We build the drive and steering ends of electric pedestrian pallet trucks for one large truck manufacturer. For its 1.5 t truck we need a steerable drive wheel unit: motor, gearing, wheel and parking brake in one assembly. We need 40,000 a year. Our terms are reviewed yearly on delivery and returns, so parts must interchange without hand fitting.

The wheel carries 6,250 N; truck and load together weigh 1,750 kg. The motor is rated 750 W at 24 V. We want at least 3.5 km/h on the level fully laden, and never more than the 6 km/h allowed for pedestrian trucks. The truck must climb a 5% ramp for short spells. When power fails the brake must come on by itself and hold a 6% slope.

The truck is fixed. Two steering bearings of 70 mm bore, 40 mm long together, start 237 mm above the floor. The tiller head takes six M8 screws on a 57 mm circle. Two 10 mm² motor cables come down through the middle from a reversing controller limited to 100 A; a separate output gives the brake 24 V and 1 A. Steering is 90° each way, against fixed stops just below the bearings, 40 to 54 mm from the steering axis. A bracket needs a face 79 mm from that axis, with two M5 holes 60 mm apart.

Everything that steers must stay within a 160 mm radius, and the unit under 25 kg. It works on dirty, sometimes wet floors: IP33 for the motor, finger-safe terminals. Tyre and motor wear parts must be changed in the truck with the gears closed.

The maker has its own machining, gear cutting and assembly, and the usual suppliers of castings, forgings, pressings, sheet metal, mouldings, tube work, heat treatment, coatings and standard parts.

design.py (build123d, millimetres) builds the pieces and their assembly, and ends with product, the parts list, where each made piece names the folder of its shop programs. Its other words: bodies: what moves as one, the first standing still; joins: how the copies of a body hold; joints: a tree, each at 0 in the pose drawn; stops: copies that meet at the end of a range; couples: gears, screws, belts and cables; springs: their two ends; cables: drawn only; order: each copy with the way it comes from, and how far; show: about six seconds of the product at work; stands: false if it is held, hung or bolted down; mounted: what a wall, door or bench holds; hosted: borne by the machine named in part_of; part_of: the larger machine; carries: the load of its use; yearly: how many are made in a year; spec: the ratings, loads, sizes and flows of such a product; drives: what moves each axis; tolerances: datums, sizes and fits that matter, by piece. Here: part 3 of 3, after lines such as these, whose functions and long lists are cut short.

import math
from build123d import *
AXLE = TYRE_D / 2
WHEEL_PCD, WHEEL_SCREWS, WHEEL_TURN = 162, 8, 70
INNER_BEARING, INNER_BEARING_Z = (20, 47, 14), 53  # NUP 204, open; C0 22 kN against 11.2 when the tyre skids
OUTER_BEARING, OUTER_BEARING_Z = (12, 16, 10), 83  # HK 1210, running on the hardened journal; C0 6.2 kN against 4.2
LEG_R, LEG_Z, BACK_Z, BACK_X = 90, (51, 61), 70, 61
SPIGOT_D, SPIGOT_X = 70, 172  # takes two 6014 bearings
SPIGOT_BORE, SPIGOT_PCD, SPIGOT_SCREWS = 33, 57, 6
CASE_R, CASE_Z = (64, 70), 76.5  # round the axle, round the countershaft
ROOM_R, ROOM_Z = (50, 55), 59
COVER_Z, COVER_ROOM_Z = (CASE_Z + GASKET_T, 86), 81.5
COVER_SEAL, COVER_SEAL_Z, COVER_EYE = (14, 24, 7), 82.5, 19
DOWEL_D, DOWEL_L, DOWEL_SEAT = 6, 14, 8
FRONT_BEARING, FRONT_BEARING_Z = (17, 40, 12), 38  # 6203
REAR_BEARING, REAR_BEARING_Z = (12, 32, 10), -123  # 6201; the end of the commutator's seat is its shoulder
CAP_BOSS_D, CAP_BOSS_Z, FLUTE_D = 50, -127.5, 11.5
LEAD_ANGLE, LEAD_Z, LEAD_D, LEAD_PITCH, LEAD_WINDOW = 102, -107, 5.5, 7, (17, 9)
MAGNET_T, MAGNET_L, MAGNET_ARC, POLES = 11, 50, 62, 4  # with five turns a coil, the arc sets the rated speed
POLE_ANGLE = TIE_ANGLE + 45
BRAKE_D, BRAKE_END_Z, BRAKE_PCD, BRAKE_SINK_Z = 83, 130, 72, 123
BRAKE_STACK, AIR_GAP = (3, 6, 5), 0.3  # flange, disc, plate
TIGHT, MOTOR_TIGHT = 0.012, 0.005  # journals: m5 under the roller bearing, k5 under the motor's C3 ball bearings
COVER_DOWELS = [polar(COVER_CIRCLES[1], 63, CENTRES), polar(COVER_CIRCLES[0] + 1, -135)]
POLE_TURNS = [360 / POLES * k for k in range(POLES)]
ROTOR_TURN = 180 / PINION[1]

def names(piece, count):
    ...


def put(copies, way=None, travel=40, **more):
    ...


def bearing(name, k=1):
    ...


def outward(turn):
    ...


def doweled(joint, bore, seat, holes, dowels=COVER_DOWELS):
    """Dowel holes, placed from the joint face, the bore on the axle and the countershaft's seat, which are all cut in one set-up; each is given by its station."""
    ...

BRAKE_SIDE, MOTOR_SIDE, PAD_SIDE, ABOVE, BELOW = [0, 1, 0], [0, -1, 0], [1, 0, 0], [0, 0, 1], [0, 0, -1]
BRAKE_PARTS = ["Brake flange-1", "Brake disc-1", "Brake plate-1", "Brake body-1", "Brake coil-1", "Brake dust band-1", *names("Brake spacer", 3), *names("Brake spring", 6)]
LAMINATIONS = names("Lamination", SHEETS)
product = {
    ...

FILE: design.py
    "order": [
        # The die stacks and interlocks the sheets, and the core is pressed on the shaft as one; core and commutator each stop on a shoulder.
        {"group": "core", "steps": [put(LAMINATIONS[0]), *[put(sheet, MOTOR_SIDE, 5) for sheet in LAMINATIONS[1:]]]},
        {"group": "armature", "steps": [
            put("Motor shaft-1"), put("@core", MOTOR_SIDE, 100), put("Commutator-1", MOTOR_SIDE, 40),
            put("Winding-1", in_place="wound"), put(bearing("Front"), BRAKE_SIDE, 85), put("Seal sleeve-1", BRAKE_SIDE, 75),
            put(bearing("Rear"), MOTOR_SIDE, 20)]},
        {"group": "stator", "steps": [put("Motor shell-1"), put(names("Magnet", POLES), BRAKE_SIDE, 60)]},
        {"group": "brush gear", "steps": [
            put("Brush plate-1"), put(names("Brush base", POLES), BRAKE_SIDE, 20), put(names("Brush guide", POLES), BRAKE_SIDE, 20),
            put(names("Guide rivet", 2 * POLES), BRAKE_SIDE, 20),
            *[put(copy, outward(POLE_ANGLE + a), 30) for copy, a in zip(names("Brush", POLES), POLE_TURNS)], put(names("Pigtail tag", POLES), BRAKE_SIDE, 20),
            put(names("Pigtail spring washer", POLES), BRAKE_SIDE, 20), put(names("Pigtail screw", POLES), BRAKE_SIDE, 20),
            put(names("Brush spring", POLES), BRAKE_SIDE, 20)]},
        {"group": "end cap", "steps": [
            put("Motor cap-1"), put("Lead grommet-1", outward(LEAD_ANGLE), 15), put("Wave washer-1", BRAKE_SIDE), put("@brush gear", BRAKE_SIDE),
            put(names("Plate screw", POLES), BRAKE_SIDE)]},
        # Both bearings are pressed on their outer rings: the first to the teeth's ends, the second to the spacer.
        {"group": "hub", "steps": [
            put("Toothed sleeve-1"), put(bearing("Wheel", 2), MOTOR_SIDE, 60), put("Bearing spacer-1", MOTOR_SIDE), put(bearing("Wheel", 1), MOTOR_SIDE),
            put("Snap ring-1", MOTOR_SIDE), put("Wheel seal-1", MOTOR_SIDE, 20), put("Face seal-1", BRAKE_SIDE, 15)]},
        {"group": "nose", "steps": [put("Motor nose-1"), put("Nose seal-1", BRAKE_SIDE, 15), put("Dowel-3", BRAKE_SIDE, 20), put("Clocking pin-1", MOTOR_SIDE, 15)]},
        # Wire hooks in the guides' holes hold the brushes back. With the cap 9 mm short of home the commutator lies under them, and the hooks
        # are drawn out sideways; after a brush change they come out through the 6 mm that are then open between cap and shell.
        {"group": "motor", "steps": [
            put("@end cap"), put("@armature", BRAKE_SIDE, 40), put("@stator", BRAKE_SIDE, 225), put("@nose", BRAKE_SIDE, 155),
            put(names("Tie washer", 2), MOTOR_SIDE), put(names("Tie spring washer", 2), MOTOR_SIDE), put(names("Tie bolt", 2), MOTOR_SIDE, 120),
            put("Motor pinion-1", BRAKE_SIDE, 65), put("Spring pin-1", outward(ROTOR_TURN), 30), put("@hub", BRAKE_SIDE, 150), put("Nose circlip-1", BRAKE_SIDE, 100)]},
        {"group": "countershaft", "steps": [put("Countershaft-1"), put(bearing("Fixed"), BRAKE_SIDE, 45), put("Gear key-1", ABOVE, 15)]},
        {"group": "cover", "steps": [
            put("Gearbox cover-1"), put("Cover seal-1", MOTOR_SIDE, 20), put("Needle bearing-1", MOTOR_SIDE, 20),
            put(["Grease nipple-1", "Relief valve-1"], BRAKE_SIDE, 15)]},
        {"group": "tyre", "steps": [put("Rim-1"), put("Tyre-1", in_place="poured")]},
        # The gear is pressed on while the pinion's end is still free to stand on an anvil, so that no force goes through the bearing.
        put("Carrier-1"), put(names("Dowel", 2), BRAKE_SIDE, 20), put("@countershaft", BRAKE_SIDE, 90), put("Bore circlip-1", BRAKE_SIDE), put("Gear-1", BRAKE_SIDE, 50),
        # The ring gear is packed with soft grease (NLGI 0) before the motor goes in, and the first stage before the cover closes.
        put("@motor", MOTOR_SIDE, 165), put(names("Nose screw", 5), BRAKE_SIDE),
        put("Cover gasket-1", BRAKE_SIDE, 45), put("@cover", BRAKE_SIDE, 45), put(names("Cover screw", 8), BRAKE_SIDE), put("Slinger-1", BRAKE_SIDE, 30),
        put("Hub circlip-1", BRAKE_SIDE, 30), put("Hub key-1", outward(ROTOR_TURN), 15), put("Brake hub-1", BRAKE_SIDE, 25), put("Hub circlip-2", BRAKE_SIDE, 15),
        put(BRAKE_PARTS, BRAKE_SIDE), put(names("Brake screw", 3), BRAKE_SIDE, 50), put("Brake plug-1", ABOVE, 20),
        put("@tyre", MOTOR_SIDE, 170), put(names("Wheel screw", WHEEL_SCREWS), MOTOR_SIDE, 30),
        {"group": "terminal", "steps": [put("Terminal base-1"), put(names("Terminal insert", 2), PAD_SIDE, 15), put(names("Ear sleeve", 2), PAD_SIDE, 15)]},
        *[{"group": f"lead {k}", "steps": [put(f"Ring lug-{k}"), put(f"Lead sleeve-{k}", BELOW, 20)]} for k in (1, 2)],
        put("@terminal", PAD_SIDE, 30), put(names("Ear washer", 2), PAD_SIDE, 20), put(names("Ear screw", 2), PAD_SIDE, 20),
        put("@lead 1", PAD_SIDE, 20), put("@lead 2", PAD_SIDE, 20), put(names("Terminal washer", 2), PAD_SIDE, 20),
        put(names("Terminal spring washer", 2), PAD_SIDE, 20), put(names("Terminal screw", 2), PAD_SIDE, 20),
        put("Terminal lid-1", PAD_SIDE, 20), put(names("Lid screw", 2), PAD_SIDE, 20),
    ],
    "show": [{"move": {"brake release": AIR_GAP}, "seconds": 0.3}, {"move": {"wheel": 360}, "seconds": 1.5, "steady": True},
             {"move": {"wheel": 720, "steering": 75}, "seconds": 1.5}, {"move": {"wheel": 360, "steering": -75}, "seconds": 2},
             {"move": {"wheel": 0, "steering": 0}, "seconds": 1.2}, {"move": {"brake release": 0}, "seconds": 0.3}],
    "tolerances": {"Carrier": doweled(CASE_Z, (LEG_Z[0] + ROOM_Z) / 2, INNER_BEARING_Z + INNER_BEARING[2] / 2, CASE_Z - DOWEL_SEAT / 2),
                   # The cover's slot is held alike in width, and in place across its length, which this list can't say
                   "Gearbox cover": doweled(COVER_Z[0], COVER_SEAL_Z + COVER_SEAL[2] / 2, OUTER_BEARING_Z + OUTER_BEARING[2] / 2, sum(COVER_Z) / 2,
                                            COVER_DOWELS[:1]),
                   "Motor shaft": {"features": [{"at": [(bore + MOTOR_TIGHT) / 2, 0, z + width / 2], "size": "js5"}
                                                for (bore, _, width), z in ((FRONT_BEARING, FRONT_BEARING_Z), (REAR_BEARING, REAR_BEARING_Z))]}},
    "carries": [{"on": ["Tyre-1"], "newtons": 6250, "way": ABOVE}],
    # The wheel's greatest torque is the brake's.
    # IP 33 is the motor's rating; the terminal housing, with its open cable entries, only keeps fingers out
    "spec": {"grams": 21000, "volts": 24, "watts": 984, "ip": 33, "size": [2 * AXLE, BRAKE_END_Z - CAP_BOSS_Z, AXLE + SPIGOT_X],
             "mates": [["Carrier-1", f"PCD {SPIGOT_PCD}"]], "loads": [{"joint": "wheel", "newton_metres": 145}]},
}
